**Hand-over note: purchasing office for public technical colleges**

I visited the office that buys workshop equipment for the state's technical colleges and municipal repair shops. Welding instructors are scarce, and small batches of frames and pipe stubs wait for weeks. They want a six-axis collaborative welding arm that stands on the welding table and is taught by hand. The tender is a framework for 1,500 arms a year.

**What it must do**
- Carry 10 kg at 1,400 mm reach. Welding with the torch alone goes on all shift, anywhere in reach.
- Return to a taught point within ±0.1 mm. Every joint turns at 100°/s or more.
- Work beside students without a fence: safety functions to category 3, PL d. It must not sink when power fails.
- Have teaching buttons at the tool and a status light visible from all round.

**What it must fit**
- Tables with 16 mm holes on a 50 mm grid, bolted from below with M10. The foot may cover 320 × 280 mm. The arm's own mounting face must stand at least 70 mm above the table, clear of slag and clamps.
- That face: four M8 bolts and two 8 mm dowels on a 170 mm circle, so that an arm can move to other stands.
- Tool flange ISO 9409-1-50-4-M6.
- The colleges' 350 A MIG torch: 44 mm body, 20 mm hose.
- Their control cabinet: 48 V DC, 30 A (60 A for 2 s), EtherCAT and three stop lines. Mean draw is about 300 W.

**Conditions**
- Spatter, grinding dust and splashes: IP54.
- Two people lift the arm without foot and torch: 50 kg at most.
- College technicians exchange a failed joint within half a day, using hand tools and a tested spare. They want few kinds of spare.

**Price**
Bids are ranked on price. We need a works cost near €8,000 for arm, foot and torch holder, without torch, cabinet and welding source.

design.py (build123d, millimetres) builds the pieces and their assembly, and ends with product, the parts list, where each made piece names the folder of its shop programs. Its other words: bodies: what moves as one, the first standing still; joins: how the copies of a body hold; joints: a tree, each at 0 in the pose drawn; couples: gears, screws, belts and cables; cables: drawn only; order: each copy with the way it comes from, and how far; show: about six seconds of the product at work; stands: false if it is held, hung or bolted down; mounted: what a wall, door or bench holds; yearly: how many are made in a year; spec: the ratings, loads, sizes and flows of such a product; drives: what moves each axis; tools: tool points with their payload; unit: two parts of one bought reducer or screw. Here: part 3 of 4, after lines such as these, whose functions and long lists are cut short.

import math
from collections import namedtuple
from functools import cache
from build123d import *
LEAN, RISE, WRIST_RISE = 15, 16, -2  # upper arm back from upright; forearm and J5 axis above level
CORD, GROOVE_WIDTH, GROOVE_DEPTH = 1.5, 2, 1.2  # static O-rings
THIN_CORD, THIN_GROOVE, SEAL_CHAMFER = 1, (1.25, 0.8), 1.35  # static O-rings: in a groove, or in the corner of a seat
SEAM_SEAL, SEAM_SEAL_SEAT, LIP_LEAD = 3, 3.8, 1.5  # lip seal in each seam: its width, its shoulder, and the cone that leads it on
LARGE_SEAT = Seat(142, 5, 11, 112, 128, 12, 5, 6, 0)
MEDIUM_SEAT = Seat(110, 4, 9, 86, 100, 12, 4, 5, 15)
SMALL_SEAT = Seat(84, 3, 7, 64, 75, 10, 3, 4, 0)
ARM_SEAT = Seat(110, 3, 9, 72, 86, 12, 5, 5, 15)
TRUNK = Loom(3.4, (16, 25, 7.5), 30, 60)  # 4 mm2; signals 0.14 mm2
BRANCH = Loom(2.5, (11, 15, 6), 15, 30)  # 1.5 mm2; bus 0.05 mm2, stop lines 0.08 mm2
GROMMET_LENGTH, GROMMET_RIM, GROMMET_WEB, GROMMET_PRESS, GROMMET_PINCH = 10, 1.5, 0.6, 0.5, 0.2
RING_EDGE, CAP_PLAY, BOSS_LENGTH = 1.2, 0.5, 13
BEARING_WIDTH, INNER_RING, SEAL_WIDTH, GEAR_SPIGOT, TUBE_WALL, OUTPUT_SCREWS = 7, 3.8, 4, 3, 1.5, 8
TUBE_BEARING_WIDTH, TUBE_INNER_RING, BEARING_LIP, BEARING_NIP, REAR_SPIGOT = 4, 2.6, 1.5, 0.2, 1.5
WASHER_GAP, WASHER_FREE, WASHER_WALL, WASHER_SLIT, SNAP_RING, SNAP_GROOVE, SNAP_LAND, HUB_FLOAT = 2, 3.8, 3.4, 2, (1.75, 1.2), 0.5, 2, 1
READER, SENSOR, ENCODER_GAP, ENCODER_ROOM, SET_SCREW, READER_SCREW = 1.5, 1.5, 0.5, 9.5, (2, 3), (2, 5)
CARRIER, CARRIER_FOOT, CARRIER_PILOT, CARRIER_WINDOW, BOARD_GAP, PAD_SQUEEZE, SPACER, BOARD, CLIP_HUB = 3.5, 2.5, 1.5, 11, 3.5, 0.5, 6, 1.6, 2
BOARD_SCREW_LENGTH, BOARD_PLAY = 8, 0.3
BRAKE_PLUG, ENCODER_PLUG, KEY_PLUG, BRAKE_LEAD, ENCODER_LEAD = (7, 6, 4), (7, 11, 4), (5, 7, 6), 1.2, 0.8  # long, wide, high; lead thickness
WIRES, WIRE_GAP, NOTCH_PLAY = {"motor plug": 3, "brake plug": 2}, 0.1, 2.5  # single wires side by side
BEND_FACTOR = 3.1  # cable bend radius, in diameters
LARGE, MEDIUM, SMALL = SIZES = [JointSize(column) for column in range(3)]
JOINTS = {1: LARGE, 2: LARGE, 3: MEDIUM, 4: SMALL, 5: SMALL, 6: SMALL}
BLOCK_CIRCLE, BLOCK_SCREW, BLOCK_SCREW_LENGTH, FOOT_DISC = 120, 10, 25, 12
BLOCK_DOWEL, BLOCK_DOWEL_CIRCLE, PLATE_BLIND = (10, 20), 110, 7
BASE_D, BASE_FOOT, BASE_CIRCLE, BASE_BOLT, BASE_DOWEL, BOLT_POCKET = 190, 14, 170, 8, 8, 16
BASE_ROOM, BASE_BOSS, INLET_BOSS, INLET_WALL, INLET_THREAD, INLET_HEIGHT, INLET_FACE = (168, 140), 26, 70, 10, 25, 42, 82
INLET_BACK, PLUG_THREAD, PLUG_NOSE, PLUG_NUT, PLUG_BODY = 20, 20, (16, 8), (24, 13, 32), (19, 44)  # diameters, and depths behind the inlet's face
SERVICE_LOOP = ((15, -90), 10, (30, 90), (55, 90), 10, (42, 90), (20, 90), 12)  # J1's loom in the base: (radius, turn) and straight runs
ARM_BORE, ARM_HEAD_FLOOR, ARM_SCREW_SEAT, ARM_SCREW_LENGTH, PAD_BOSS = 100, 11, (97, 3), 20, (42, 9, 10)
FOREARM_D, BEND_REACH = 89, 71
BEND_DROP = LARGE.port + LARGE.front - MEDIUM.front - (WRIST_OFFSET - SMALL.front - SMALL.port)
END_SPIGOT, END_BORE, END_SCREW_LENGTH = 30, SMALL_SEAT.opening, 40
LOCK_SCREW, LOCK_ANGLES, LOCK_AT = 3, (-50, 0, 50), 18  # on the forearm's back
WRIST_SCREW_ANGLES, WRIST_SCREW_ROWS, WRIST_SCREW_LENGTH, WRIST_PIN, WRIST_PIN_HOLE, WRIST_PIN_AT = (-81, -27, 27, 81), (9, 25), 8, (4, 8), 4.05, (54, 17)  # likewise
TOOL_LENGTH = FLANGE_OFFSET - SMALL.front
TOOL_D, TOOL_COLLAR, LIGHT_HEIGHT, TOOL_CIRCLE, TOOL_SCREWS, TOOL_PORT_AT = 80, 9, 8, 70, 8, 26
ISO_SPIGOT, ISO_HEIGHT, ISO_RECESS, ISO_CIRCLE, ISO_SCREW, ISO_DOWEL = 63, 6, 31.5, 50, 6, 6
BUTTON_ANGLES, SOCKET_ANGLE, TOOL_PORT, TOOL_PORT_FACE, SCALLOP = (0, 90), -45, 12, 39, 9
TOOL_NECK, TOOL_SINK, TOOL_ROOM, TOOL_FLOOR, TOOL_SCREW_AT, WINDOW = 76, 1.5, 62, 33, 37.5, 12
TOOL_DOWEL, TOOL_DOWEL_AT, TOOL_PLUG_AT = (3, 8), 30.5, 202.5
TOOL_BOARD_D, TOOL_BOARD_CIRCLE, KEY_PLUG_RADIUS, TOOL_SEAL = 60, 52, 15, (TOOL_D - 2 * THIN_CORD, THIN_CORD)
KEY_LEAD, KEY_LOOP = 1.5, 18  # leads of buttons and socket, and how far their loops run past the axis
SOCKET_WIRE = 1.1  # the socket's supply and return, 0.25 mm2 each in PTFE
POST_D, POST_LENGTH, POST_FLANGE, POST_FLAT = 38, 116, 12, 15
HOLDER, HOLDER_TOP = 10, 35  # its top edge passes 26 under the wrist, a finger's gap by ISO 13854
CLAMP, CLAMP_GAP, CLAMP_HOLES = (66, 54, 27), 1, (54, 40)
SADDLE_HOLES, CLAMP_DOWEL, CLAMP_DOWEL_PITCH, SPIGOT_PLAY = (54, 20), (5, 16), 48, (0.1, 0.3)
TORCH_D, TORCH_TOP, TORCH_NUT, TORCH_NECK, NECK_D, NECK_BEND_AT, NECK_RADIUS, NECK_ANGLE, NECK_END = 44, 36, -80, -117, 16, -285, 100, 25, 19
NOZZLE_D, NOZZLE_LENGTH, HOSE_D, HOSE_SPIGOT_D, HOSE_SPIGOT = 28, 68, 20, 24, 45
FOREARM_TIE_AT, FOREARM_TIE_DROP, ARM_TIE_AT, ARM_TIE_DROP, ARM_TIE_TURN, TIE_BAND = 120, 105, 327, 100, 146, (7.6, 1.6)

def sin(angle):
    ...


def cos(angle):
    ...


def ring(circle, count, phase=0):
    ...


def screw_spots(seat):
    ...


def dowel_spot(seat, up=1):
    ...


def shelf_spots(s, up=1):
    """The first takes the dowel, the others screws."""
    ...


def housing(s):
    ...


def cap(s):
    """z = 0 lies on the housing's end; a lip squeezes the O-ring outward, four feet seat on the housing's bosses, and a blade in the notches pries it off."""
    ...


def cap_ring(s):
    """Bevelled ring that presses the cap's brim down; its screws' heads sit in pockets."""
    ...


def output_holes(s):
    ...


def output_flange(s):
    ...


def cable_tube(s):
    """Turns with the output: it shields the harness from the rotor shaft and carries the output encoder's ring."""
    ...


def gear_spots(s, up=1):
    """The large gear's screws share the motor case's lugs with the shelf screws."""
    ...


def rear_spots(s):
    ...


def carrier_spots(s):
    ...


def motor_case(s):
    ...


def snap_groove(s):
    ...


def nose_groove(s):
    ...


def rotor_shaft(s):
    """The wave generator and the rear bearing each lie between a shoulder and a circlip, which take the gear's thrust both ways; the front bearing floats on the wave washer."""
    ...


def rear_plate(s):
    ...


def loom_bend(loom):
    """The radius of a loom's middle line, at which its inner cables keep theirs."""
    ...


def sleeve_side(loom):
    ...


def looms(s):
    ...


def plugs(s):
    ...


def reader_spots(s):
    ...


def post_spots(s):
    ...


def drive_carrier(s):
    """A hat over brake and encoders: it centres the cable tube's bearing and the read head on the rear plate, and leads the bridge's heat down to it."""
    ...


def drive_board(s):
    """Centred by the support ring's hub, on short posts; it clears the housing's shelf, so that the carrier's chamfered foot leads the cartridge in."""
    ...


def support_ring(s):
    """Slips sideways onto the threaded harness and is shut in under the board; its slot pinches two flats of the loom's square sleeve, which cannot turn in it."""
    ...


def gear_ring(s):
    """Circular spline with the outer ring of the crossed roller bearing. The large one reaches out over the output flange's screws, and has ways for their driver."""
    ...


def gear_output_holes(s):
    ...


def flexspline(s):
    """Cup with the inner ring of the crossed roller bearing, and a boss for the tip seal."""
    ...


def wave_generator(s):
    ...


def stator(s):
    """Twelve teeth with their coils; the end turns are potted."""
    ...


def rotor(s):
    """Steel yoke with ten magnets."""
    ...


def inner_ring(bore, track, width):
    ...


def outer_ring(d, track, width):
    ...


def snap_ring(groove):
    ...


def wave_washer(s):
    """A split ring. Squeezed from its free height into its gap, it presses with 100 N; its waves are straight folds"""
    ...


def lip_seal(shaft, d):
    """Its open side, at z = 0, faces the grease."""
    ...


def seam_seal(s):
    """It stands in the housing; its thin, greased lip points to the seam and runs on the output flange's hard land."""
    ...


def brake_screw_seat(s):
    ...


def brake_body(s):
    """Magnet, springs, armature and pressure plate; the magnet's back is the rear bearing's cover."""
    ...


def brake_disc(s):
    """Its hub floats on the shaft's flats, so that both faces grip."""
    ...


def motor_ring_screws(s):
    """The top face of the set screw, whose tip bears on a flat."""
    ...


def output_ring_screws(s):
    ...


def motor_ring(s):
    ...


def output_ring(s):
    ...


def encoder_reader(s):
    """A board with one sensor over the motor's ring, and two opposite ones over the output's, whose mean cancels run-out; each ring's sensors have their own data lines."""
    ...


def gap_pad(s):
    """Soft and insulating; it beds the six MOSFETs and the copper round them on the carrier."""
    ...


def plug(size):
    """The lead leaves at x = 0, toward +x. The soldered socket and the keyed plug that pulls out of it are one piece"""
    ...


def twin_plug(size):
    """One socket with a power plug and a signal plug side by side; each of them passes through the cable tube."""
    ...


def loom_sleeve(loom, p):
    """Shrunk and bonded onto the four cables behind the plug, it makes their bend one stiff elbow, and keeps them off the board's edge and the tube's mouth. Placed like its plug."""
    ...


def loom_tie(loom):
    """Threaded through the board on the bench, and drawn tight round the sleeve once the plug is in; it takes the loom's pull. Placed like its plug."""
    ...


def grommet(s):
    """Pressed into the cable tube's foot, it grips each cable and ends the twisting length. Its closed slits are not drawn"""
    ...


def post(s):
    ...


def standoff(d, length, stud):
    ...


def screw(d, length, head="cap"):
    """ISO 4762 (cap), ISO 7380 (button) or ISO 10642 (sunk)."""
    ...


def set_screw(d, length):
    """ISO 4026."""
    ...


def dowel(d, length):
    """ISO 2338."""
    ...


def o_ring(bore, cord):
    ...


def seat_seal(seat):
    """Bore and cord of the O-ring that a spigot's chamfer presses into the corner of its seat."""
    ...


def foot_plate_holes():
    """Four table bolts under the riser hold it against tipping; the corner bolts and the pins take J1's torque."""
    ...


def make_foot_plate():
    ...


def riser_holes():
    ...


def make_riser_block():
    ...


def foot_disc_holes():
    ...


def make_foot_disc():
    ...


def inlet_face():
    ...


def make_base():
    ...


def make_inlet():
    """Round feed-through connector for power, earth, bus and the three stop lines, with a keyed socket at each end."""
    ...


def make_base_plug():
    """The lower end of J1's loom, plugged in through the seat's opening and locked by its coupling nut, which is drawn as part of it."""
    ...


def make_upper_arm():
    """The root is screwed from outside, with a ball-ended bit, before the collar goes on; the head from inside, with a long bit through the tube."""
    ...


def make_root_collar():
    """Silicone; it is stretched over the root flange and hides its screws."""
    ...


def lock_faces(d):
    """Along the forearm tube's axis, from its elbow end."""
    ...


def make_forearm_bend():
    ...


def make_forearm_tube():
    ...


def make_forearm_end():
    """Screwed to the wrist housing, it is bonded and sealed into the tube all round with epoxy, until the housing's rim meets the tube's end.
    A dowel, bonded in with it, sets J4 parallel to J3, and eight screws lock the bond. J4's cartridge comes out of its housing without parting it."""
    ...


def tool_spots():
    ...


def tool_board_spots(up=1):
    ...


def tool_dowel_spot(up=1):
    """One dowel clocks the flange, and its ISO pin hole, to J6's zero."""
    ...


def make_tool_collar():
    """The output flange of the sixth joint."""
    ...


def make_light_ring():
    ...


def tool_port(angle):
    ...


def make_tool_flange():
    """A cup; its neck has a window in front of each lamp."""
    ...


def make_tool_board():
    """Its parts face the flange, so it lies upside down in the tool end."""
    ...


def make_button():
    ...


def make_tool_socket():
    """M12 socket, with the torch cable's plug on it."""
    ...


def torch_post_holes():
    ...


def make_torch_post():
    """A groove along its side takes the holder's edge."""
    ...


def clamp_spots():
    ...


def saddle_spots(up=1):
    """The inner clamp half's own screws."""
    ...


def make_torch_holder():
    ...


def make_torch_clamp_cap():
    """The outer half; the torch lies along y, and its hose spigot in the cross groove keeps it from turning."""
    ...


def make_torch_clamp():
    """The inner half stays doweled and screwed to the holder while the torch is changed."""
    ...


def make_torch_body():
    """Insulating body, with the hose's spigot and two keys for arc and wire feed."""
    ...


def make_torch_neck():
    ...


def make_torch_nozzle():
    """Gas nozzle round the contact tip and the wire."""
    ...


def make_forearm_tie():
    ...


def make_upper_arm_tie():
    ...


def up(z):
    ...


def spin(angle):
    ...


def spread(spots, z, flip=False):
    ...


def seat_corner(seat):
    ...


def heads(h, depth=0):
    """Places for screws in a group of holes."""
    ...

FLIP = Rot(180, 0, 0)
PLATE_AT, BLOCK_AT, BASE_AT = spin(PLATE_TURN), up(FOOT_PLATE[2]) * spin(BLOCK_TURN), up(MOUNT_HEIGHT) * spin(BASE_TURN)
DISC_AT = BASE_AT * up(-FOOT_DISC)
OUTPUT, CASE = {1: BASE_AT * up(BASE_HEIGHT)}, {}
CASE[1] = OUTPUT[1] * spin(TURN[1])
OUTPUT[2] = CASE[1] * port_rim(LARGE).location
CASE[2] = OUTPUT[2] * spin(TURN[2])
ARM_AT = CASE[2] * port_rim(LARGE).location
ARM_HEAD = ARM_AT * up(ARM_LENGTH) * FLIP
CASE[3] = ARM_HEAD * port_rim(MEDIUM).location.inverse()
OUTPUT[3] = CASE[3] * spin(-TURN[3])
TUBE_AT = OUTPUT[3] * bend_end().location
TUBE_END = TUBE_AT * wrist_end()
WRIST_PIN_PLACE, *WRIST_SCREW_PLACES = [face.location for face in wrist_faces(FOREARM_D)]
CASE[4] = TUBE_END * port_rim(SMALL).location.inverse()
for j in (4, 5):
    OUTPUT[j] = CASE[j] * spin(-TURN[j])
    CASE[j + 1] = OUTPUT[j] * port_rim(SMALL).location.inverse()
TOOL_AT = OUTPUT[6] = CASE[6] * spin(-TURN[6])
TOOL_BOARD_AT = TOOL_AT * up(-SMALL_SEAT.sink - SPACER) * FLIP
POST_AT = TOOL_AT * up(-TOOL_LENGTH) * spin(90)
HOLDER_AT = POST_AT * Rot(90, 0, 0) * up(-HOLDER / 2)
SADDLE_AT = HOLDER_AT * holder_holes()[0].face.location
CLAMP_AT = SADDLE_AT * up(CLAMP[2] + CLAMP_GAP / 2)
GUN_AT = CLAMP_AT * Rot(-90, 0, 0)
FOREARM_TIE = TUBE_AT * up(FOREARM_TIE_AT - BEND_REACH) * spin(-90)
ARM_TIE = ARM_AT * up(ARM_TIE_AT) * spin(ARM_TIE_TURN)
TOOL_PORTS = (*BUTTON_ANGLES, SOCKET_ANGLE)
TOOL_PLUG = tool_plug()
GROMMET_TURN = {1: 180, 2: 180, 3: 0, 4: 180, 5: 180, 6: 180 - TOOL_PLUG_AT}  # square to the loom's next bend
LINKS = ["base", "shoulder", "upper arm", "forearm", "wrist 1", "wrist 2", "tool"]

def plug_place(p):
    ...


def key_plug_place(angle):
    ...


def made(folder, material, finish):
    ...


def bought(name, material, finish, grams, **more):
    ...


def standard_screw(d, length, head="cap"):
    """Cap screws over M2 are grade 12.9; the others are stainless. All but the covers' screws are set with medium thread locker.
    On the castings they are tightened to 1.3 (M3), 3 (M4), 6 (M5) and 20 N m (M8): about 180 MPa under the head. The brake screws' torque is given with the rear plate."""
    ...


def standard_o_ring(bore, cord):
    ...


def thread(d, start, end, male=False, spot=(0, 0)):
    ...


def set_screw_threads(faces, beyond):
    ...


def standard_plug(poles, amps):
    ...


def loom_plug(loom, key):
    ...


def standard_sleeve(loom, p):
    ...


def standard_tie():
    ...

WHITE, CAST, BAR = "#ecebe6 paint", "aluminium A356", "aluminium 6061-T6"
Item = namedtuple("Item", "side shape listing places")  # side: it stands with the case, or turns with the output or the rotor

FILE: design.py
@cache
def kit(s):
    """Every piece of one joint."""
    n, here, m, rear = s.name.lower(), [Location()], s.seat.screw, s.rear_screw
    gear = f"strain wave reducer size {s.gear_size}, {s.ratio}:1, hollow cup type, {s.gear_d} across, with a sealed crossed roller bearing of pitch circle {s.output_d} for {s.gear_moment} N m of tilt"
    motor = f"frameless servo motor {s.stator_d} x {s.stack}, 48 V {s.motor_watts} W, {s.motor_torque} N m"
    brake = f"spring-applied disc brake {s.brake_d} x {s.brake_length}, 48 V 6 W, {s.brake_torque} N m"
    bearing = lambda grams: {"bought": f"BEARING {s.bearing}"} if s is not LARGE else bought(f"ball bearing {s.bearing}, 35 x 47 x 7", "steel", "steel", grams)
    screws = lambda side, places, *size: Item(side, lambda s: screw(*size), standard_screw(*size), places)
    pin = lambda side, spots, z, length: Item(side, lambda s: dowel(s.seat.dowel, length), {"bought": f"ISO2338 {s.seat.dowel}x{length}"}, spread(spots, z))
    seal = lambda side, places, *size: Item(side, lambda s: o_ring(*size), standard_o_ring(*size), places)
    bearings, track, tube_track = [up(s.z_wall - BEARING_WIDTH), up(s.z_bearing)], s.bearing_bore + INNER_RING, s.tube_end + TUBE_INNER_RING
    circlip = lambda shaft, groove: Item("rotor", lambda s: snap_ring(groove), bought(f"circlip without lugs, for a {shaft} shaft", "spring steel", "blackened steel", shaft / 20, flexible=True), here)
    tube_bearing = bought(f"ball bearing {s.tube_bearing}, {s.tube_end} x {s.tube_bearing_d} x {TUBE_BEARING_WIDTH}", "steel", "steel", s.tube_end / 8)
    shaft_seal = lambda side, place, shaft, d: Item(side, lambda s: lip_seal(shaft, d), bought(f"radial shaft seal {shaft} x {d} x {SEAL_WIDTH}", "rubber NBR", "black rubber", shaft // 8), [place])
    set_screws = lambda side, faces: Item(side, lambda s: set_screw(*SET_SCREW), {"bought": "ISO4026 M{}x{}".format(*SET_SCREW)}, [face.location for face in faces])
    at_plug = lambda name: [up(s.z_board) * plug_place(plugs(s)[name])]
    twin = lambda name, key: Item("case", lambda s: twin_plug(looms(s)[name].plug), loom_plug(looms(s)[name], key), at_plug(name))
    shrunk = lambda name: Item("case", lambda s: loom_sleeve(looms(s)[name], plugs(s)[name]), standard_sleeve(looms(s)[name], plugs(s)[name]), at_plug(name))
    tie = lambda name: Item("case", lambda s: loom_tie(looms(s)[name]), standard_tie(), at_plug(name))
    socket = lambda name, *rating: Item("case", lambda s: plug(plugs(s)[name].size), standard_plug(*rating), at_plug(name))
    taps = [thread(s.output_screw, s.z_out, s.z_out + gear_output_holes(s).depth, spot=spot) for spot in output_holes(s).spots]
    return {
        "housing": Item("case", housing, made(f"{n}_housing", CAST, WHITE), here),
        "cap": Item("case", cap, made(f"{n}_cap", "PC-ABS V0", "#ecebe6 plastic"), [up(s.z_end)]),
        "cap ring": Item("case", cap_ring, made(f"{n}_cap_ring", "PC-ABS V0", "#e2501e plastic"), [up(s.z_end + s.brim)]),
        "cap seal": seal("case", [up(s.z_end - GROOVE_WIDTH / 2)], s.rebate - 2 * CORD, CORD),
        "screw seal": seal("case", spread(ring(s.cap_circle, 4, 45), s.z_end - GROOVE_WIDTH - THIN_GROOVE[1] / 2), s.cap_screw, THIN_CORD),
        "cap screw": screws("case", spread(ring(s.cap_circle, 4, 45), s.z_end + s.brim + RING_EDGE - 0.2), s.cap_screw, s.cap_screw_length, "button" if s.cap_screw > 2 else "cap"),
        "output flange": Item("output", output_flange, made(f"{n}_output_flange", *(("aluminium 7075-T6", "aluminium") if s is SMALL else ("alloy steel 42CrMo4", "nickel"))), here),
        "flange screw": screws("output", spread(screw_spots(s.seat), s.z_rim), m, s.flange_screw_length),
        "flange dowel": pin("output", dowel_spot(s.seat), -s.seat.sink - s.seat.dowel, 2 * s.seat.dowel),
        "seam seal": Item("case", seam_seal, bought(f"thin-section rotary lip seal {s.seam_land} x {s.seam_seal_d} x {SEAM_SEAL}", "rubber NBR", "black rubber", s.d // 30), here),
        "seat seal": seal("output", [seat_corner(s.seat)], *seat_seal(s.seat)),
        "cable tube": Item("output", cable_tube, made(f"{n}_cable_tube", BAR, "aluminium"), here),
        "output screw": screws("output", heads(output_holes(s)), s.output_screw, s.output_screw_length),
        "gear ring": Item("case", gear_ring, bought(gear, "steel", "steel", s.gear_grams[0]), here),
        "flexspline": Item("output", flexspline, bought(gear, "steel", "steel", s.gear_grams[1], threads=taps), here),
        "wave generator": Item("rotor", wave_generator, bought(gear, "steel", "steel", s.gear_grams[2]), here),
        "gear screw": screws("case", spread(gear_spots(s), s.z_gear + s.gear_screw_grip - s.gear_screw_length, True), m, s.gear_screw_length),
        "motor case": Item("case", motor_case, made(f"{n}_motor_case", BAR, "aluminium"), here),
        "case screw": screws("case", spread(shelf_spots(s)[1:], s.z_shelf), m, s.shelf_screw_length),
        "case dowel": pin("case", shelf_spots(s)[:1], s.z_lug - s.seat.dowel, s.shelf_dowel_length),
        "stator": Item("case", stator, bought(motor, "steel", "copper", s.motor_grams[0]), here),
        "rotor": Item("rotor", rotor, bought(motor, "steel", "nickel", s.motor_grams[1]), here),
        "rotor shaft": Item("rotor", rotor_shaft, made(f"{n}_rotor_shaft", "alloy steel 42CrMo4", "steel"), here),
        "bearing inner ring": Item("rotor", lambda s: inner_ring(s.bearing_bore, track, BEARING_WIDTH), bearing(10), bearings),
        "bearing outer ring": Item("case", lambda s: outer_ring(s.bearing_d, track, BEARING_WIDTH), bearing(19), bearings),
        "snap ring": circlip(s.bearing_bore, snap_groove(s)),
        "nose circlip": circlip(s.nose, nose_groove(s)),
        "lip seal": shaft_seal("case", up(s.z_gear - GEAR_SPIGOT), s.nose, s.seal_d),
        "tip seal": shaft_seal("output", up(s.z_tip_seal + SEAL_WIDTH) * FLIP, s.tip, s.tip_seal_d),
        "wave washer": Item("case", wave_washer, bought(f"split bearing preload wave washer for a {s.bearing_d} bore, {WASHER_FREE} free, 100 N at {WASHER_GAP}", "spring steel", "blackened steel", 0.5, flexible=True), [up(s.z_washer)]),
        "rear plate": Item("case", rear_plate, made(f"{n}_rear_plate", BAR, "aluminium"), here),
        "plate screw": screws("case", spread(rear_spots(s), s.z_ledge), rear, s.rear_screw_length),
        "brake": Item("case", brake_body, bought(brake, "steel", "blackened steel", s.brake_grams[0]), here),
        "brake disc": Item("rotor", brake_disc, bought(brake, "steel", "steel", s.brake_grams[1]), here),
        "brake screw": screws("case", spread(ring(s.brake_circle, 3), brake_screw_seat(s)), s.brake_screw, s.brake_screw_length),
        "motor encoder ring": Item("rotor", motor_ring, bought(f"magnetic encoder ring, 17 bit, on a hub for {s.nose}", "aluminium", "dark grey plastic", s.nose - 4, threads=set_screw_threads(motor_ring_screws(s), 8)), here),
        "motor ring screw": set_screws("rotor", motor_ring_screws(s)),
        "output encoder ring": Item("output", output_ring, bought(f"absolute magnetic encoder ring, 19 bit, on a hub for {s.tube_end}", "aluminium", "dark grey plastic", s.tube_d // 2, threads=set_screw_threads(output_ring_screws(s), 0)), here),
        "output ring screw": set_screws("output", output_ring_screws(s)),
        "encoder reader": Item("case", encoder_reader, bought(f"dual encoder read head {s.carrier_bore}, two separate channels, two output sensors, 3.3 V", "FR4", "green plastic", s.case_d // 8), [up(s.z_reader)]),
        "reader screw": screws("case", spread(reader_spots(s), s.z_reader, True), *READER_SCREW),
        "tube bearing inner ring": Item("output", lambda s: inner_ring(s.tube_end, tube_track, TUBE_BEARING_WIDTH), tube_bearing, [up(s.z_ceiling)]),
        "tube bearing outer ring": Item("case", lambda s: outer_ring(s.tube_bearing_d, tube_track, TUBE_BEARING_WIDTH), tube_bearing, [up(s.z_ceiling)]),
        "post": Item("case", post, bought(f"solder-on spacer for M{rear}, {2 * rear:g} x {BOARD_GAP}", "brass", "brass", rear / 8), spread(post_spots(s), s.z_carrier)),
        "carrier screw": screws("case", spread(carrier_spots(s), s.z_ledge + CARRIER_FOOT), rear, s.carrier_screw_length),
        "drive carrier": Item("case", drive_carrier, made(f"{n}_drive_carrier", BAR, "aluminium"), here),
        "gap pad": Item("case", gap_pad, bought("thermal pad {} x {} x {:g}, 3 W/mK, self-adhesive".format(*s.gap_pad, BOARD_GAP + PAD_SQUEEZE), "silicone", "grey rubber", math.prod(s.gap_pad) // 85), [up(s.z_carrier)]),
        "support ring": Item("case", support_ring, made(f"{n}_support_ring", "acetal (POM)", "white plastic"), here),
        "drive board": Item("case", drive_board, made(f"{n}_drive_board", "FR4", "green"), [up(s.z_board)]),
        "board screw": screws("case", spread(post_spots(s), s.z_board + BOARD), rear, BOARD_SCREW_LENGTH),
        "port plug": twin("port plug", "A"),
        "port sleeve": shrunk("port plug"),
        "port tie": tie("port plug"),
        "tube plug": twin("tube plug", "B"),
        "tube sleeve": shrunk("tube plug"),
        "tube tie": tie("tube plug"),
        "grommet": Item("output", grommet, bought(f"slit strain-relief grommet for a {s.tube_bore:g} bore, four cables of {s.tube_loom.d}", "rubber NBR", "black rubber", round(s.tube_bore ** 2 / 100, 1)), here),
        "motor plug": socket("motor plug", "3 poles", s.motor_plug_amps),
        "brake plug": socket("brake plug", "2 poles", 1),
        "encoder plug": socket("encoder plug", "8 poles", 1),
    }


def fitted(j, kind):
    """Where the copies of one piece of joint j stand. The sixth joint's output flange is the tool collar."""
    item = kit(JOINTS[j])[kind]
    if j == 6 and kind in ("output flange", "flange screw", "flange dowel", "seat seal"):
        return []
    return [(OUTPUT if item.side == "output" else CASE)[j] * spin(GROMMET_TURN[j] if kind == "grommet" else 0) * place for place in item.places]


def copies(s, kind):
    shape = kit(s)[kind].shape(s)
    return [place * shape for j in JOINTS if JOINTS[j] is s for place in fitted(j, kind)]


def several(frame, places, shape):
    return [frame * place * shape for place in places]


def named(j, *kinds):
    """The names of joint j's copies of these pieces."""
    found = []
    for kind in kinds:
        before = sum(len(fitted(i, kind)) for i in range(1, j) if JOINTS[i] is JOINTS[j])
        found += [f"{JOINTS[j].name} {kind}-{before + k + 1}" for k in range(len(fitted(j, kind)))]
    return found


def numbered(name, count):
    return [f"{name}-{k + 1}" for k in range(count)]


if __name__ == "__main__":
    assembly = Compound(children=[
        PLATE_AT * make_foot_plate(),  # Foot plate-1
        BLOCK_AT * make_riser_block(),  # Riser block-1
        DISC_AT * make_foot_disc(),  # Foot disc-1
        *several(PLATE_AT, heads(foot_plate_holes()[0]), screw(BLOCK_SCREW, BLOCK_SCREW_LENGTH, "sunk")),  # Foot screw
        *several(DISC_AT, heads(foot_disc_holes()[0]), screw(BLOCK_SCREW, BLOCK_SCREW_LENGTH, "sunk")),  # Disc screw
        *several(BLOCK_AT, [place for h in riser_holes()[:2] for place in heads(h, h.depth)], dowel(*BLOCK_DOWEL)),  # Riser dowel
        *several(BASE_AT, spread(ring(BASE_CIRCLE, 2), -9), dowel(BASE_DOWEL, 16)),  # Base dowel
        BASE_AT * make_base(),  # Base-1
        *several(BASE_AT, spread(ring(BASE_CIRCLE, 4, 45), BASE_FOOT), screw(BASE_BOLT, 25)),  # Base bolt
        BASE_AT * inlet_face().location * make_inlet(),  # Inlet-1
        BASE_AT * inlet_face().location * make_base_plug(),  # Base plug-1
        ARM_AT * make_upper_arm(),  # Upper arm-1
        ARM_AT * make_root_collar(),  # Root collar-1
        *several(ARM_AT, spread(screw_spots(LARGE_SEAT), LARGE.z_rim), screw(LARGE_SEAT.screw, LARGE.flange_screw_length)),  # Root screw
        *several(ARM_AT, kit(LARGE)["flange dowel"].places, dowel(LARGE_SEAT.dowel, 12)),  # Root dowel
        ARM_AT * seat_corner(LARGE_SEAT) * o_ring(*seat_seal(LARGE_SEAT)),  # Root seal-1
        *several(ARM_HEAD, spread(screw_spots(ARM_SEAT), ARM_HEAD_FLOOR - ARM_SEAT.sink), screw(ARM_SEAT.screw, ARM_SCREW_LENGTH)),  # Elbow screw
        *several(ARM_HEAD, spread(dowel_spot(ARM_SEAT), -ARM_SEAT.sink - ARM_SEAT.dowel), dowel(ARM_SEAT.dowel, 10)),  # Elbow dowel
        ARM_HEAD * seat_corner(ARM_SEAT) * o_ring(*seat_seal(ARM_SEAT)),  # Elbow seal-1
        OUTPUT[3] * make_forearm_bend(),  # Forearm bend-1
        TUBE_AT * make_forearm_tube(),  # Forearm tube-1
        *several(TUBE_AT, [face.location for face in lock_faces(FOREARM_D)], screw(LOCK_SCREW, 6, "sunk")),  # Lock screw
        TUBE_END * make_forearm_end(),  # Forearm end-1
        *several(TUBE_END, spread(screw_spots(SMALL_SEAT), END_SPIGOT), screw(SMALL_SEAT.screw, END_SCREW_LENGTH)),  # Forearm screw
        *several(TUBE_END, kit(SMALL)["flange dowel"].places, dowel(SMALL_SEAT.dowel, 8)),  # Forearm dowel
        TUBE_END * seat_corner(SMALL_SEAT) * o_ring(*seat_seal(SMALL_SEAT)),  # Forearm seal-1
        TUBE_END * WRIST_PIN_PLACE * up(-WRIST_PIN[1]) * dowel(*WRIST_PIN),  # Wrist dowel-1
        *several(TUBE_END, WRIST_SCREW_PLACES, screw(LOCK_SCREW, WRIST_SCREW_LENGTH, "sunk")),  # Wrist screw
        *copies(LARGE, "housing"),  # Large housing
        *copies(LARGE, "cap"),  # Large cap
        *copies(LARGE, "cap ring"),  # Large cap ring
        *copies(LARGE, "cap seal"),  # Large cap seal
        *copies(LARGE, "screw seal"),  # Large screw seal
        *copies(LARGE, "cap screw"),  # Large cap screw
        *copies(LARGE, "output flange"),  # Large output flange
        *copies(LARGE, "flange screw"),  # Large flange screw
        *copies(LARGE, "flange dowel"),  # Large flange dowel
        *copies(LARGE, "seam seal"),  # Large seam seal
        *copies(LARGE, "seat seal"),  # Large seat seal
        *copies(LARGE, "cable tube"),  # Large cable tube
        *copies(LARGE, "output screw"),  # Large output screw
        *copies(LARGE, "gear ring"),  # Large gear ring
        *copies(LARGE, "flexspline"),  # Large flexspline
        *copies(LARGE, "wave generator"),  # Large wave generator
        *copies(LARGE, "nose circlip"),  # Large nose circlip
        *copies(LARGE, "gear screw"),  # Large gear screw
        *copies(LARGE, "motor case"),  # Large motor case
        *copies(LARGE, "case screw"),  # Large case screw
        *copies(LARGE, "case dowel"),  # Large case dowel
        *copies(LARGE, "stator"),  # Large stator
        *copies(LARGE, "rotor"),  # Large rotor
        *copies(LARGE, "rotor shaft"),  # Large rotor shaft
        *copies(LARGE, "bearing inner ring"),  # Large bearing inner ring
        *copies(LARGE, "bearing outer ring"),  # Large bearing outer ring
        *copies(LARGE, "snap ring"),  # Large snap ring
        *copies(LARGE, "lip seal"),  # Large lip seal
        *copies(LARGE, "tip seal"),  # Large tip seal
        *copies(LARGE, "wave washer"),  # Large wave washer
        *copies(LARGE, "rear plate"),  # Large rear plate
        *copies(LARGE, "plate screw"),  # Large plate screw
        *copies(LARGE, "brake"),  # Large brake
        *copies(LARGE, "brake disc"),  # Large brake disc
        *copies(LARGE, "brake screw"),  # Large brake screw
        *copies(LARGE, "motor encoder ring"),  # Large motor encoder ring
        *copies(LARGE, "motor ring screw"),  # Large motor ring screw
        *copies(LARGE, "output encoder ring"),  # Large output encoder ring
        *copies(LARGE, "output ring screw"),  # Large output ring screw
        *copies(LARGE, "encoder reader"),  # Large encoder reader
        *copies(LARGE, "post"),  # Large post
        *copies(LARGE, "reader screw"),  # Large reader screw
        *copies(LARGE, "tube bearing inner ring"),  # Large tube bearing inner ring
        *copies(LARGE, "tube bearing outer ring"),  # Large tube bearing outer ring
        *copies(LARGE, "gap pad"),  # Large gap pad
        *copies(LARGE, "drive carrier"),  # Large drive carrier
        *copies(LARGE, "carrier screw"),  # Large carrier screw
        *copies(LARGE, "support ring"),  # Large support ring
        *copies(LARGE, "drive board"),  # Large drive board
        *copies(LARGE, "board screw"),  # Large board screw
        *copies(LARGE, "port plug"),  # Large port plug
        *copies(LARGE, "port sleeve"),  # Large port sleeve
        *copies(LARGE, "port tie"),  # Large port tie
        *copies(LARGE, "tube plug"),  # Large tube plug
        *copies(LARGE, "tube sleeve"),  # Large tube sleeve
        *copies(LARGE, "tube tie"),  # Large tube tie
        *copies(LARGE, "grommet"),  # Large grommet
        *copies(LARGE, "motor plug"),  # Large motor plug
        *copies(LARGE, "brake plug"),  # Large brake plug
        *copies(LARGE, "encoder plug"),  # Large encoder plug
        *copies(MEDIUM, "housing"),  # Medium housing
        *copies(MEDIUM, "cap"),  # Medium cap
        *copies(MEDIUM, "cap ring"),  # Medium cap ring
        *copies(MEDIUM, "cap seal"),  # Medium cap seal
        *copies(MEDIUM, "screw seal"),  # Medium screw seal
        *copies(MEDIUM, "cap screw"),  # Medium cap screw
        *copies(MEDIUM, "output flange"),  # Medium output flange

        *copies(MEDIUM, "flange screw"),  # Medium flange screw
        *copies(MEDIUM, "flange dowel"),  # Medium flange dowel
        *copies(MEDIUM, "seam seal"),  # Medium seam seal
        *copies(MEDIUM, "seat seal"),  # Medium seat seal
        *copies(MEDIUM, "cable tube"),  # Medium cable tube
        *copies(MEDIUM, "output screw"),  # Medium output screw
        *copies(MEDIUM, "gear ring"),  # Medium gear ring
        *copies(MEDIUM, "flexspline"),  # Medium flexspline
        *copies(MEDIUM, "wave generator"),  # Medium wave generator
        *copies(MEDIUM, "nose circlip"),  # Medium nose circlip
        *copies(MEDIUM, "gear screw"),  # Medium gear screw
        *copies(MEDIUM, "motor case"),  # Medium motor case
        *copies(MEDIUM, "case screw"),  # Medium case screw
        *copies(MEDIUM, "case dowel"),  # Medium case dowel
        *copies(MEDIUM, "stator"),  # Medium stator
        *copies(MEDIUM, "rotor"),  # Medium rotor
        *copies(MEDIUM, "rotor shaft"),  # Medium rotor shaft
        *copies(MEDIUM, "bearing inner ring"),  # Medium bearing inner ring
        *copies(MEDIUM, "bearing outer ring"),  # Medium bearing outer ring
        *copies(MEDIUM, "snap ring"),  # Medium snap ring
        *copies(MEDIUM, "lip seal"),  # Medium lip seal
        *copies(MEDIUM, "tip seal"),  # Medium tip seal
        *copies(MEDIUM, "wave washer"),  # Medium wave washer
        *copies(MEDIUM, "rear plate"),  # Medium rear plate
        *copies(MEDIUM, "plate screw"),  # Medium plate screw
        *copies(MEDIUM, "brake"),  # Medium brake
        *copies(MEDIUM, "brake disc"),  # Medium brake disc
        *copies(MEDIUM, "brake screw"),  # Medium brake screw
        *copies(MEDIUM, "motor encoder ring"),  # Medium motor encoder ring
        *copies(MEDIUM, "motor ring screw"),  # Medium motor ring screw
        *copies(MEDIUM, "output encoder ring"),  # Medium output encoder ring
        *copies(MEDIUM, "output ring screw"),  # Medium output ring screw
        *copies(MEDIUM, "encoder reader"),  # Medium encoder reader
        *copies(MEDIUM, "post"),  # Medium post
        *copies(MEDIUM, "reader screw"),  # Medium reader screw
        *copies(MEDIUM, "tube bearing inner ring"),  # Medium tube bearing inner ring
        *copies(MEDIUM, "tube bearing outer ring"),  # Medium tube bearing outer ring
        *copies(MEDIUM, "gap pad"),  # Medium gap pad
        *copies(MEDIUM, "drive carrier"),  # Medium drive carrier
        *copies(MEDIUM, "carrier screw"),  # Medium carrier screw
        *copies(MEDIUM, "support ring"),  # Medium support ring
        *copies(MEDIUM, "drive board"),  # Medium drive board
        *copies(MEDIUM, "board screw"),  # Medium board screw
        *copies(MEDIUM, "port plug"),  # Medium port plug
        *copies(MEDIUM, "port sleeve"),  # Medium port sleeve
        *copies(MEDIUM, "port tie"),  # Medium port tie
        *copies(MEDIUM, "tube plug"),  # Medium tube plug
        *copies(MEDIUM, "tube sleeve"),  # Medium tube sleeve
        *copies(MEDIUM, "tube tie"),  # Medium tube tie
        *copies(MEDIUM, "grommet"),  # Medium grommet
        *copies(MEDIUM, "motor plug"),  # Medium motor plug
        *copies(MEDIUM, "brake plug"),  # Medium brake plug
        *copies(MEDIUM, "encoder plug"),  # Medium encoder plug
        *copies(SMALL, "housing"),  # Small housing
        *copies(SMALL, "cap"),  # Small cap
        *copies(SMALL, "cap ring"),  # Small cap ring
        *copies(SMALL, "cap seal"),  # Small cap seal
        *copies(SMALL, "screw seal"),  # Small screw seal
        *copies(SMALL, "cap screw"),  # Small cap screw
        *copies(SMALL, "output flange"),  # Small output flange
        *copies(SMALL, "flange screw"),  # Small flange screw
        *copies(SMALL, "flange dowel"),  # Small flange dowel
        *copies(SMALL, "seam seal"),  # Small seam seal
        *copies(SMALL, "seat seal"),  # Small seat seal
        *copies(SMALL, "cable tube"),  # Small cable tube
        *copies(SMALL, "output screw"),  # Small output screw
        *copies(SMALL, "gear ring"),  # Small gear ring
        *copies(SMALL, "flexspline"),  # Small flexspline
        *copies(SMALL, "wave generator"),  # Small wave generator
        *copies(SMALL, "nose circlip"),  # Small nose circlip
        *copies(SMALL, "gear screw"),  # Small gear screw
        *copies(SMALL, "motor case"),  # Small motor case
        *copies(SMALL, "case screw"),  # Small case screw
        *copies(SMALL, "case dowel"),  # Small case dowel
        *copies(SMALL, "stator"),  # Small stator
        *copies(SMALL, "rotor"),  # Small rotor
        *copies(SMALL, "rotor shaft"),  # Small rotor shaft
        *copies(SMALL, "bearing inner ring"),  # Small bearing inner ring
        *copies(SMALL, "bearing outer ring"),  # Small bearing outer ring
        *copies(SMALL, "snap ring"),  # Small snap ring
        *copies(SMALL, "lip seal"),  # Small lip seal
        *copies(SMALL, "tip seal"),  # Small tip seal
        *copies(SMALL, "wave washer"),  # Small wave washer
        *copies(SMALL, "rear plate"),  # Small rear plate
        *copies(SMALL, "plate screw"),  # Small plate screw
        *copies(SMALL, "brake"),  # Small brake
        *copies(SMALL, "brake disc"),  # Small brake disc
        *copies(SMALL, "brake screw"),  # Small brake screw
        *copies(SMALL, "motor encoder ring"),  # Small motor encoder ring
        *copies(SMALL, "motor ring screw"),  # Small motor ring screw
        *copies(SMALL, "output encoder ring"),  # Small output encoder ring
        *copies(SMALL, "output ring screw"),  # Small output ring screw
        *copies(SMALL, "encoder reader"),  # Small encoder reader
        *copies(SMALL, "post"),  # Small post
        *copies(SMALL, "reader screw"),  # Small reader screw
        *copies(SMALL, "tube bearing inner ring"),  # Small tube bearing inner ring
        *copies(SMALL, "tube bearing outer ring"),  # Small tube bearing outer ring
        *copies(SMALL, "gap pad"),  # Small gap pad
        *copies(SMALL, "drive carrier"),  # Small drive carrier
        *copies(SMALL, "carrier screw"),  # Small carrier screw
        *copies(SMALL, "support ring"),  # Small support ring
        *copies(SMALL, "drive board"),  # Small drive board
        *copies(SMALL, "board screw"),  # Small board screw
        *copies(SMALL, "port plug"),  # Small port plug
        *copies(SMALL, "port sleeve"),  # Small port sleeve
        *copies(SMALL, "port tie"),  # Small port tie
        *copies(SMALL, "tube plug"),  # Small tube plug
        *copies(SMALL, "tube sleeve"),  # Small tube sleeve
        *copies(SMALL, "tube tie"),  # Small tube tie
        *copies(SMALL, "grommet"),  # Small grommet
        *copies(SMALL, "motor plug"),  # Small motor plug
        *copies(SMALL, "brake plug"),  # Small brake plug
        *copies(SMALL, "encoder plug"),  # Small encoder plug
        TOOL_AT * make_tool_collar(),  # Tool collar-1
        TOOL_AT * make_light_ring(),  # Light ring-1
        TOOL_AT * up(-TOOL_COLLAR - THIN_GROOVE[1] / 2) * o_ring(*TOOL_SEAL),  # Tool seal-1
        TOOL_AT * make_tool_flange(),  # Tool flange-1
        *several(TOOL_AT, spread(tool_dowel_spot(), TOOL_SINK - TOOL_COLLAR - TOOL_DOWEL[1] / 2), dowel(*TOOL_DOWEL)),  # Tool dowel
        *several(TOOL_AT, spread(tool_spots(), 1 - TOOL_SCREW_AT, True), screw(3, 35)),  # Tool screw
        *several(TOOL_BOARD_AT, spread(tool_board_spots(-1), -SPACER), standoff(2, SPACER, 4)),  # Tool spacer
        TOOL_BOARD_AT * make_tool_board(),  # Tool board-1
        *several(TOOL_BOARD_AT, spread(tool_board_spots(-1), BOARD), screw(2, 5)),  # Tool board screw
        TOOL_BOARD_AT * plug_place(TOOL_PLUG) * twin_plug(TOOL_PLUG.size),  # Tool plug-1
        TOOL_BOARD_AT * plug_place(TOOL_PLUG) * loom_sleeve(BRANCH, TOOL_PLUG),  # Tool sleeve-1
        TOOL_BOARD_AT * plug_place(TOOL_PLUG) * loom_tie(BRANCH),  # Tool tie-1
        *several(TOOL_BOARD_AT, map(key_plug_place, BUTTON_ANGLES), plug(KEY_PLUG)),  # Key plug
        TOOL_BOARD_AT * key_plug_place(SOCKET_ANGLE) * plug(KEY_PLUG),  # Socket plug-1
        *several(TOOL_AT, [tool_port(angle).location for angle in BUTTON_ANGLES], make_button()),  # Button
        TOOL_AT * tool_port(SOCKET_ANGLE).location * make_tool_socket(),  # Tool socket-1
        TOOL_AT * Pos(ISO_CIRCLE / 2, 0, -TOOL_LENGTH - 6) * dowel(ISO_DOWEL, 12),  # Torch dowel-1
        POST_AT * make_torch_post(),  # Torch post-1
        *several(POST_AT, spread(ring(ISO_CIRCLE, 4, 45), -POST_FLANGE, True), screw(ISO_SCREW, 20)),  # Post screw
        HOLDER_AT * make_torch_holder(),  # Torch holder-1
        *several(POST_AT, heads(torch_post_holes()[2], 7), screw(5, 35)),  # Holder screw
        CLAMP_AT * make_torch_clamp(),  # Torch clamp-1
        CLAMP_AT * FLIP * make_torch_clamp_cap(),  # Torch clamp cap-1
        *several(SADDLE_AT, spread(ring(CLAMP_DOWEL_PITCH, 2), -CLAMP_DOWEL[1] / 2), dowel(*CLAMP_DOWEL)),  # Clamp dowel
        *several(SADDLE_AT, spread(saddle_spots(), -HOLDER, True), screw(5, 20)),  # Saddle screw
        *several(CLAMP_AT, spread(clamp_spots(), CLAMP[2] + CLAMP_GAP / 2), screw(5, 65)),  # Clamp screw
        GUN_AT * make_torch_body(),  # Torch body-1
        GUN_AT * make_torch_neck(),  # Torch neck-1
        GUN_AT * make_torch_nozzle(),  # Torch nozzle-1
        FOREARM_TIE * make_forearm_tie(),  # Forearm tie-1
        ARM_TIE * make_upper_arm_tie(),  # Upper arm tie-1
    ])


# ---- Links, cables and order of assembly
def point(frame, x=0, y=0, z=0):
    return [round(v, 3) for v in (frame * Pos(x, y, z)).position]


def way(frame, x=0, y=0, z=0):
    return [round(v, 6) for v in (frame * Pos(x, y, z)).position - frame.position]


def link(j, side):
    """The first two joints carry their own housings; the others' housings belong to the link before."""
    return f"J{j} rotor" if side == "rotor" else LINKS[j - ((side == "case") != (j < 3))]


def bodies():
    found = {name: [] for name in LINKS}
    found["upper arm"] += ["Upper arm-1", "Root collar-1", "Root dowel-1", "Elbow dowel-1", "Root seal-1", "Elbow seal-1", "Upper arm tie-1", *numbered("Root screw", LARGE_SEAT.count), *numbered("Elbow screw", ARM_SEAT.count)]
    found["forearm"] += ["Forearm bend-1", "Forearm tube-1", "Forearm end-1", "Forearm dowel-1", "Forearm seal-1", "Forearm tie-1", *numbered("Lock screw", 3), *numbered("Forearm screw", SMALL_SEAT.count),
                         "Wrist dowel-1", *numbered("Wrist screw", len(WRIST_SCREW_PLACES))]
    counts = {"Tool collar": 1, "Light ring": 1, "Tool seal": 1, "Tool flange": 1, "Tool screw": TOOL_SCREWS, "Tool spacer": 4, "Tool board": 1, "Tool board screw": 4, "Tool plug": 1, "Key plug": 2, "Socket plug": 1, "Button": 2, "Tool socket": 1,
              "Torch dowel": 1, "Torch post": 1, "Post screw": 4, "Torch holder": 1, "Holder screw": 3, "Torch clamp": 1, "Torch clamp cap": 1, "Clamp dowel": 2, "Saddle screw": 2, "Clamp screw": 4,
              "Torch body": 1, "Torch neck": 1, "Torch nozzle": 1, "Tool dowel": 1, "Tool sleeve": 1, "Tool tie": 1}
    found["tool"] += [copy for name, count in counts.items() for copy in numbered(name, count)]
    for j, s in JOINTS.items():
        for kind, item in kit(s).items():
            found.setdefault(link(j, item.side), []).extend(named(j, kind))
    return found


def joint_joins(j):
    pairs = [("stator", "motor case", "glue"), ("rotor", "rotor shaft", "glue"), ("wave generator", "rotor shaft", "press"), ("snap ring", "rotor shaft", "snap"),
             ("lip seal", "motor case", "press"), ("tip seal", "flexspline", "press"), ("seam seal", "housing", "press"), ("case dowel", "motor case", "press"),
             ("tube bearing outer ring", "drive carrier", "press"), ("support ring", "drive carrier", "press"), ("gap pad", "drive carrier", "glue"),
             ("nose circlip", "rotor shaft", "snap"), ("grommet", "cable tube", "press"), *[(f"{end} tie", held, "tie") for end in ("port", "tube") for held in (f"{end} sleeve", "drive board")],
             *[(name, "drive board", "solder") for name in plugs(JOINTS[j])]]
    return [*[[*named(j, a, b), how] for a, b, how in pairs], [*named(j, "cable tube"), *(named(j, "output flange") or ["Tool collar-1"]), "glue"],
            *[[inner, *named(j, "rotor shaft"), "press"] for inner in named(j, "bearing inner ring")], *[[spacer, *named(j, "drive board"), "solder"] for spacer in named(j, "post")]]


def run(body, frame, stations):
    """Cable points (radius, z, heading in degrees from outward toward +z) in a plane through a joint's axis."""
    return [[body, point(frame, r, 0, z), way(frame, cos(heading), 0, sin(heading))] for r, z, heading in stations]


def walk(start, *moves):
    """Stations from a start, along straight runs and (radius, turn) bends."""
    stations = [start]
    for one in moves:
        steps = [(2 * one[0] * sin(abs(one[1]) / 4), one[1] / 2)] * 2 if isinstance(one, tuple) else [(one, 0)]
        for chord, turn in steps:
            r, z, heading = stations[-1]
            stations.append((r + chord * cos(heading + turn / 2), z + chord * sin(heading + turn / 2), heading + turn))
    return stations


def to_plug(p, z_board):
    """The last bend of a lead, from along the axis into its plug."""
    radius = BEND_FACTOR * p.lead
    return walk((p.rise, z_board + BOARD + p.size[2] / 2 - radius, 90), (radius, 90), p.rise - p.back - radius)


def lead(j, name, stations, across=0):
    p = plugs(JOINTS[j])[name]
    return run(link(j, "case"), CASE[j] * spin(p.angle) * Pos(0, across), stations + to_plug(p, JOINTS[j].z_board))


Cut = namedtuple("Cut", "body face web")  # across a loom: supply and return lie at +y of the face, and web is what parts the cables


def cuts(body, frame, stations, web=0, roll=0):
    return [Cut(body, Plane(frame * Pos(r, 0, z) * Rot(0, 90 - heading, 0) * spin(roll)), web) for r, z, heading in stations]


def back(course):
    return [cut._replace(face=Plane(cut.face.location * Rot(0, 180, 0))) for cut in course[::-1]]


def onto_board(body, frame, loom, p):
    """Through the sleeve's bend and under the tie into the plug."""
    radius = loom_bend(loom)
    return cuts(body, frame * spin(p.angle), walk((p.rise, BOARD + sleeve_side(loom) / 2 - radius, 90), (radius, 90 * p.way), abs(p.rise - p.back) - radius))


def through_tube(j):
    """From the grommet up the cable tube, where the cables are free to twist, to the board."""
    s = JOINTS[j]
    gripped = cuts(link(j, "output"), *fitted(j, "grommet"), walk((0, -s.seat.sink - GROMMET_RIM, 90), GROMMET_RIM + GROMMET_LENGTH), GROMMET_WEB)
    return gripped + onto_board(link(j, "case"), CASE[j] * up(s.z_board), s.tube_loom, plugs(s)["tube plug"])


def through_port(j):
    """From the middle of the side port up beside the motor to the board."""
    s, p, body = JOINTS[j], plugs(JOINTS[j])["port plug"], link(j, "case")
    radius = loom_bend(s.port_loom)
    return cuts(body, CASE[j], walk((p.rise + radius, s.front, 180), (radius, -90))) + onto_board(body, CASE[j] * up(s.z_board), s.port_loom, p)


def through_base():
    """A service loop of 330, so that the base plug is reached with J1's cartridge standing beside the base."""
    loop = walk((INLET_FACE - PLUG_BODY[1], 0, 180), *SERVICE_LOOP)
    radius = -loop[-1][1]
    return cuts("base", BASE_AT * spin(90) * up(INLET_HEIGHT) * Rot(-90, 0, 0), loop[:-1], roll=90) + cuts("base", BASE_AT * spin(180), walk((-radius, INLET_HEIGHT, 0), (radius, 90)))


def laid(course):
    """Adds cuts along each straight run whose ends are turned against each other, so that the cables wind round the loom's middle."""
    found = course[:1]
    for a, b in zip(course, course[1:]):
        turn = a.face.x_dir.get_signed_angle(b.face.x_dir, a.face.z_dir) if a.face.z_dir.dot(b.face.z_dir) > 0.999 else 0
        steps, length = round(abs(turn) / 30), (b.face.origin - a.face.origin).length
        found += [(a if 2 * k < steps else b)._replace(face=Plane(a.face.location * up(length * k / steps) * spin(turn * k / steps)), web=GROMMET_WEB / 2) for k in range(1, steps)] + [b]
    return found


def cable(d, finish, points):
    return {"d": d, "finish": finish, "through": points}


def wires(j, name, colours, stations):
    d = plugs(JOINTS[j])[name].lead
    return [cable(d, f"{colour} rubber", lead(j, name, stations, (k - (WIRES[name] - 1) / 2) * (d + WIRE_GAP))) for k, colour in enumerate(colours)]


def joint_leads(j):
    s = JOINTS[j]
    winding, edge, coil = s.stator_d / 2 - 3, plugs(s)["brake plug"].rise, s.z_plate + 4
    return [*wires(j, "motor plug", ("red", "yellow", "blue"), [(winding, s.z_case - 2, 90), (winding, s.z_plate, 90), (edge, s.z_reader, 90)]),
            *wires(j, "brake plug", ("red", "black"), [(s.brake_d / 2, coil, 0), (edge - 6, coil, 0), (edge, coil + 6, 90)]),
            cable(ENCODER_LEAD, "white rubber", lead(j, "encoder plug", [(s.carrier_bore / 2 - 2, s.z_reader - 0.4, 0), (edge - 3, s.z_reader - 0.9, 0), (edge, s.z_reader + 2.1, 90)]))]


def harness():
    """Each section is a finished loom, whose power plug and signal plug go through the tube one after the other. It is gripped at both ends of each tube and behind each plug."""
    elbow = cuts("forearm", OUTPUT[3], walk((0, -MEDIUM_SEAT.sink - MEDIUM_SEAT.thick, -90), (BEND_DROP - MEDIUM_SEAT.sink - MEDIUM_SEAT.thick, 90)))
    sections = [(TRUNK, through_base() + through_tube(1)), (TRUNK, back(through_port(1)) + through_tube(2)), (TRUNK, back(through_port(2)) + through_port(3)),
                (BRANCH, back(through_tube(3)) + elbow + through_port(4)), (BRANCH, back(through_tube(4)) + through_port(5)), (BRANCH, back(through_tube(5)) + through_port(6)),
                (BRANCH, back(through_tube(6)[1:]) + onto_board("tool", TOOL_BOARD_AT, BRANCH, TOOL_PLUG))]
    lay = {"red": (1, 1), "black": (-1, 1), "green": (-1, -1), "yellow": (1, -1)}  # supply, return, bus, stop lines
    return [cable(loom.d, f"{colour} rubber", [[body, point(face.location, x * (loom.d + web) / 2, y * (loom.d + web) / 2), way(face.location, z=1)] for body, face, web in laid(course)])
            for loom, course in sections for colour, (x, y) in lay.items()]


def tool_leads():
    """Each lies in a service loop across the cup, so that it is plugged in with the flange held 60 away."""
    top, bend, found = -SMALL_SEAT.sink - SPACER - BOARD - KEY_PLUG[2], BEND_FACTOR * KEY_LEAD, []
    for k, angle in enumerate(TOOL_PORTS):
        low = 1 - TOOL_FLOOR + k * (KEY_LEAD + WIRE_GAP)
        loop = [(-KEY_LOOP - bend * sin(a), low + bend * (1 - cos(a)), 180 - a) for a in (0, 90, 180)]
        stations = [(TOOL_PORT_FACE - 16, -TOOL_PORT_AT, 180), (5, low, 180), *loop, (2, low + 2 * bend, 0), (KEY_PLUG_RADIUS - bend, top - bend, 0), (KEY_PLUG_RADIUS, top, 90)]
        found.append(cable(KEY_LEAD, "grey rubber", run("tool", TOOL_AT * spin(angle), stations)))
        if angle == SOCKET_ANGLE:
            beside = (KEY_LEAD + SOCKET_WIRE) / 2 + WIRE_GAP
            found += [cable(SOCKET_WIRE, f"{colour} rubber", run("tool", TOOL_AT * spin(angle) * Pos(0, across), stations)) for colour, across in (("red", -beside), ("black", beside))]
    return found


def torch_cables():
    """The hose slides in its ties and draws its slack from the length that runs on to the wire feeder; here it ends on the table"""
    socket = TOOL_AT * tool_port(SOCKET_ANGLE).location
    keys = [["tool", point(socket, z=28), way(socket, z=1)], ["tool", point(POST_AT, -78, -52, 48)], ["tool", point(POST_AT, -128, -38, 82), way(POST_AT, x=-1)],
            *run("tool", GUN_AT, [(0, 158, -90), (0, TORCH_TOP + 22, -90)])]
    hose = [*run("tool", GUN_AT, [(HOSE_SPIGOT, 0, 0), (190, 2, 2)]), ["forearm", point(FOREARM_TIE, FOREARM_TIE_DROP), way(FOREARM_TIE, z=-1)],
            ["upper arm", point(ARM_TIE, ARM_TIE_DROP), [0.36, -0.04, -1]], ["base", [375, -115, 90], [0.3, 0, -1]], ["base", [470, -115, HOSE_D / 2], [1, 0, 0]]]
    return [cable(9, "dark grey rubber", keys), cable(HOSE_D, "black rubber", hose)]


def put(names, frame, travel):
    """It comes along the frame's z axis: from +z, or from -z if travel is negative."""
    return {"put": names, "from": way(frame, z=math.copysign(1, travel)), "travel": abs(travel)}


def group(name, first, *steps):
    return {"group": name, "steps": [{"put": first}, *steps]}


def fit(j, travel, *kinds):
    return put(named(j, *kinds), CASE[j], travel)


def tightened(j, kind):
    """Set screws, each along its own axis."""
    return [put([name], place, 15) for name, place in zip(named(j, kind), fitted(j, kind))]


def tied(j, end):
    return [fit(j, 30, f"{end} sleeve"), {"put": named(j, f"{end} tie"), "in_place": "tied"}]


def cartridge(j):
    """One joint, built and tested on the bench; its loom is threaded before the support ring goes on, and gripped at both ends, with 2 of slack, at the middle of the joint's range."""
    frame, inner, outer = CASE[j], named(j, "bearing inner ring"), named(j, "bearing outer ring")
    return group(f"J{j} cartridge", named(j, "motor case"), fit(j, 60, "case dowel"), fit(j, 70, "wave washer"), fit(j, 70, "stator"),
                 group(f"J{j} shaft", named(j, "rotor shaft"), fit(j, 90, "rotor"), put([inner[0], outer[0]], frame, -50)), put([f"@J{j} shaft"], frame, 100), fit(j, -40, "lip seal"),
                 fit(j, 50, "rear plate"), fit(j, 40, "plate screw"), put([inner[1], outer[1]], frame, 50), fit(j, 40, "snap ring"),
                 fit(j, 40, "brake", "brake disc"), fit(j, 40, "brake screw"), fit(j, -40, "wave generator"), fit(j, -20, "nose circlip"),
                 group(f"J{j} gear", named(j, "gear ring", "flexspline"), fit(j, 40, "tip seal")), put([f"@J{j} gear"], frame, -40), fit(j, -80, "gear screw"),
                 group(f"J{j} output", named(j, "output flange") or ["Tool collar-1"], fit(j, 20, "cable tube")), put([f"@J{j} output"], frame, -180), fit(j, -30, "output screw"),
                 fit(j, 30, "motor encoder ring"), *tightened(j, "motor ring screw"), fit(j, 30, "output encoder ring"), *tightened(j, "output ring screw"),
                 group(f"J{j} carrier", named(j, "drive carrier"), fit(j, -40, "tube bearing inner ring", "tube bearing outer ring"), fit(j, -40, "encoder reader"), fit(j, -40, "reader screw")),
                 put([f"@J{j} carrier"], frame, 50), fit(j, 60, "carrier screw"), fit(j, 10, "support ring"), fit(j, 10, "gap pad"),
                 group(f"J{j} drive", named(j, "drive board"), fit(j, -10, "post"), fit(j, 10, *plugs(JOINTS[j]))), put([f"@J{j} drive"], frame, 20), fit(j, 20, "board screw"),
                 *tied(j, "tube"), fit(j, -20, "grommet"))


def shell(j):
    """A housing with its seam seal, as the first steps of a group."""
    return named(j, "housing"), fit(j, -20, "seam seal")


def on_seat(j):
    return [fit(j, 20, "flange dowel"), fit(j, 20, "seat seal"), cartridge(j), put([f"@J{j} cartridge"], CASE[j], 30), fit(j, 190, "flange screw")]


def housed(j, name, travel):
    return [put([f"@{name}"], CASE[j], travel), fit(j, 120, "case screw")]


def closed(j):
    """A cap goes on only when the loom from the side port is plugged in and tied under it."""
    return [*tied(j, "port"), fit(j, 20, "cap seal"), fit(j, 20, "screw seal"), fit(j, 20, "cap"), fit(j, 20, "cap ring"), fit(j, 20, "cap screw")]


def order():
    """Once the root screws are tight, the soft root collar is stretched over the empty elbow housing and drawn down the arm; only its last move is listed"""
    wrist = group("wrist housing", *shell(4), put(["Forearm dowel-1", "Forearm seal-1"], TUBE_END, 20), put(["Forearm end-1"], TUBE_END, 20),
                  put(numbered("Forearm screw", SMALL_SEAT.count), TUBE_END, 50))
    forearm = group("forearm", ["Forearm bend-1"], put(["Forearm tube-1"], TUBE_AT, 50),
                    *[put([name], TUBE_AT * face.location, 20) for name, face in zip(numbered("Lock screw", 3), lock_faces(FOREARM_D))],
                    wrist, put(["@wrist housing"], TUBE_AT, 50), put(["Wrist dowel-1"], TUBE_END * WRIST_PIN_PLACE, 20),
                    *[put([f"Wrist screw-{k + 1}"], TUBE_END * place, 20) for k, place in enumerate(WRIST_SCREW_PLACES)], *on_seat(3))
    flange = group("flange", ["Tool flange-1"], put(["Light ring-1"], TOOL_AT, 20), put(["Tool seal-1"], TOOL_AT, 20),
                   *[put([name], TOOL_AT * tool_port(angle).location, 25) for name, angle in zip(("Button-1", "Button-2", "Tool socket-1"), TOOL_PORTS)])
    pins = numbered("Riser dowel", 4)
    return [group("foot", ["Riser block-1"], put(pins[:2], BASE_AT, -30), put(pins[2:], BASE_AT, 30), put(["Foot plate-1"], BASE_AT, -20), put(numbered("Foot screw", 4), BASE_AT, -40)), {"put": ["@foot"]},
            put(["Foot disc-1"], BASE_AT, 20), put(numbered("Disc screw", 4), BASE_AT, 40), put(numbered("Base dowel", 2), BASE_AT, 20), put(["Base-1"], BASE_AT, 20),
            put(numbered("Base bolt", 4), BASE_AT, 110), put(["Inlet-1"], BASE_AT * inlet_face().location, 40), {"put": ["Base plug-1"], "path": [way(BASE_AT, y=-25), way(BASE_AT, z=80)]},
            *[step for j in (1, 2) for step in (*on_seat(j), group(f"J{j} shell", *shell(j)), *housed(j, f"J{j} shell", 190))], *closed(1),
            group("upper arm", *shell(3), put(["Elbow dowel-1", "Elbow seal-1"], ARM_HEAD, 20), put(["Upper arm-1"], ARM_HEAD, 20), put(numbered("Elbow screw", ARM_SEAT.count), ARM_HEAD, 570)),
            put(["Root dowel-1", "Root seal-1"], ARM_AT, 20), put(["@upper arm"], ARM_AT, 30),
            *[{"put": [name], "path": [way(ARM_AT, z=60), way(ARM_AT, 4 * x, 4 * y)]} for name, (x, y) in zip(numbered("Root screw", LARGE_SEAT.count), screw_spots(LARGE_SEAT))], put(["Root collar-1"], ARM_AT, 40),
            forearm, *housed(3, "forearm", -170), *closed(2), *closed(3),
            *[step for j in (4, 5) for step in (group(LINKS[j], *shell(j + 1), *on_seat(j)), *housed(j, LINKS[j], -130), *closed(j))],
            cartridge(6), *housed(6, "J6 cartridge", -130), *closed(6),
            put(numbered("Tool spacer", 4), TOOL_AT, -20), group("tool board", ["Tool board-1"], put(["Tool plug-1", "Socket plug-1", *numbered("Key plug", 2)], TOOL_AT, -10)),
            put(["@tool board"], TOOL_AT, -20), put(numbered("Tool board screw", 4), TOOL_AT, -20), put(["Tool sleeve-1"], TOOL_AT, -30), {"put": ["Tool tie-1"], "in_place": "tied"},
            put(["Tool dowel-1"], TOOL_AT, -20), flange, put(["@flange"], TOOL_AT, -30), put(numbered("Tool screw", TOOL_SCREWS), TOOL_AT, -50),
            group("post", ["Torch post-1"], put(["Torch dowel-1"], TOOL_AT, 20)), put(["@post"], TOOL_AT, -20), put(numbered("Post screw", 4), TOOL_AT, -130),
            put(["Torch holder-1"], POST_AT * Rot(0, 90, 0), -30), put(numbered("Holder screw", 3), POST_AT * Rot(0, 90, 0), 50),
            put(numbered("Clamp dowel", 2), CLAMP_AT, 20), put(["Torch clamp-1"], CLAMP_AT, 20), put(numbered("Saddle screw", 2), CLAMP_AT, -30),
            put(["Torch body-1", "Torch neck-1", "Torch nozzle-1"], CLAMP_AT, 50), put(["Torch clamp cap-1"], CLAMP_AT, 40), put(numbered("Clamp screw", 4), CLAMP_AT, 80),
            {"put": ["Forearm tie-1"], "in_place": "tied"}, {"put": ["Upper arm tie-1"], "in_place": "tied"}]


DOWELS = {"Large flange dowel-1": "Base-1", "Large flange dowel-2": "Large housing-1", "Root dowel-1": "Large housing-2", "Elbow dowel-1": "Medium housing-1", "Medium flange dowel-1": "Forearm bend-1",
          "Forearm dowel-1": "Small housing-1", "Small flange dowel-1": "Small housing-2", "Small flange dowel-2": "Small housing-3", "Torch dowel-1": "Torch post-1",
          "Tool dowel-1": "Tool collar-1", "Clamp dowel-1": "Torch holder-1", "Clamp dowel-2": "Torch holder-1", **dict.fromkeys(numbered("Riser dowel", 4), "Riser block-1")}

# Travel each way from the middle of each axis's range, and where the arm stands from that middle
TRAVEL = {1: 175, 2: 175, 3: 160, 4: 175, 5: 175, 6: 95}
POSE = {1: 0, 2: -LEAN, 3: 90 + LEAN - RISE, 4: WRIST_RISE - RISE, 5: 90, 6: 0}

# The torch comes down to the table, welds half way round a pipe stub of 140 mm, and lifts: J1 to J6 at each point
APPROACH, RETREAT = (-18, 8, 29, 39, -20, -92), (17, 21, 16, 40, 20, 93)
WELD_SEAM = [(-13, 17, 29, 44, -20, -76), (-11, 23, 20, 32, -15, -47), (-7, 28, 13, 25, -8, -22), (-2, 32, 8, 22, 1, 2), (3, 33, 7, 24, 9, 25), (8, 31, 11, 31, 16, 50), (11, 27, 17, 42, 20, 78)]


def move(angles, seconds, **more):
    return {"move": {f"J{j}": angle for j, angle in zip(JOINTS, angles)}, "seconds": seconds, **more}


product = {
    "name": "Six-axis collaborative welding arm",
    "yearly": 1500,
    "pieces": {
        "Foot plate": made("foot_plate", "mild steel S235", "zinc steel"),
        "Riser block": made("riser_block", "mild steel S235", "black paint"),
        "Foot disc": made("foot_disc", "mild steel S235", "black paint"),
        "Base": made("base", CAST, WHITE),
        "Upper arm": made("upper_arm", CAST, WHITE),
        "Root collar": made("root_collar", "silicone", "#85878d rubber"),
        "Forearm bend": made("forearm_bend", CAST, WHITE),
        "Forearm tube": made("forearm_tube", BAR, WHITE),
        "Forearm end": made("forearm_end", BAR, "aluminium"),
        **{f"{s.name} {kind}": item.listing for s in SIZES for kind, item in kit(s).items()},
        "Tool collar": made("tool_collar", "aluminium 7075-T6", "aluminium"),
        "Light ring": made("light_ring", "PC", "#c4ecd6 plastic"),
        "Tool flange": made("tool_flange", BAR, "aluminium"),
        "Tool board": made("tool_board", "FR4", "green"),
        "Torch post": made("torch_post", BAR, "black paint"),
        "Torch holder": made("torch_holder", BAR, "black paint"),
        "Torch clamp": made("torch_clamp", BAR, "black paint"),
        "Torch clamp cap": made("torch_clamp_cap", BAR, "black paint"),
        "Foot screw": standard_screw(BLOCK_SCREW, BLOCK_SCREW_LENGTH, "sunk"), "Disc screw": standard_screw(BLOCK_SCREW, BLOCK_SCREW_LENGTH, "sunk"), "Base bolt": standard_screw(BASE_BOLT, 25),
        "Root screw": standard_screw(LARGE_SEAT.screw, LARGE.flange_screw_length), "Elbow screw": standard_screw(ARM_SEAT.screw, ARM_SCREW_LENGTH), "Lock screw": standard_screw(LOCK_SCREW, 6, "sunk"),
        "Forearm screw": standard_screw(SMALL_SEAT.screw, END_SCREW_LENGTH), "Tool screw": standard_screw(3, 35), "Tool board screw": standard_screw(2, 5), "Post screw": standard_screw(ISO_SCREW, 20),
        "Holder screw": standard_screw(5, 35), "Clamp screw": standard_screw(5, 65), "Saddle screw": standard_screw(5, 20), "Wrist screw": standard_screw(LOCK_SCREW, WRIST_SCREW_LENGTH, "sunk"),
        "Base dowel": {"bought": "ISO2338 8x16"}, "Root dowel": {"bought": "ISO2338 6x12"}, "Elbow dowel": {"bought": "ISO2338 5x10"},
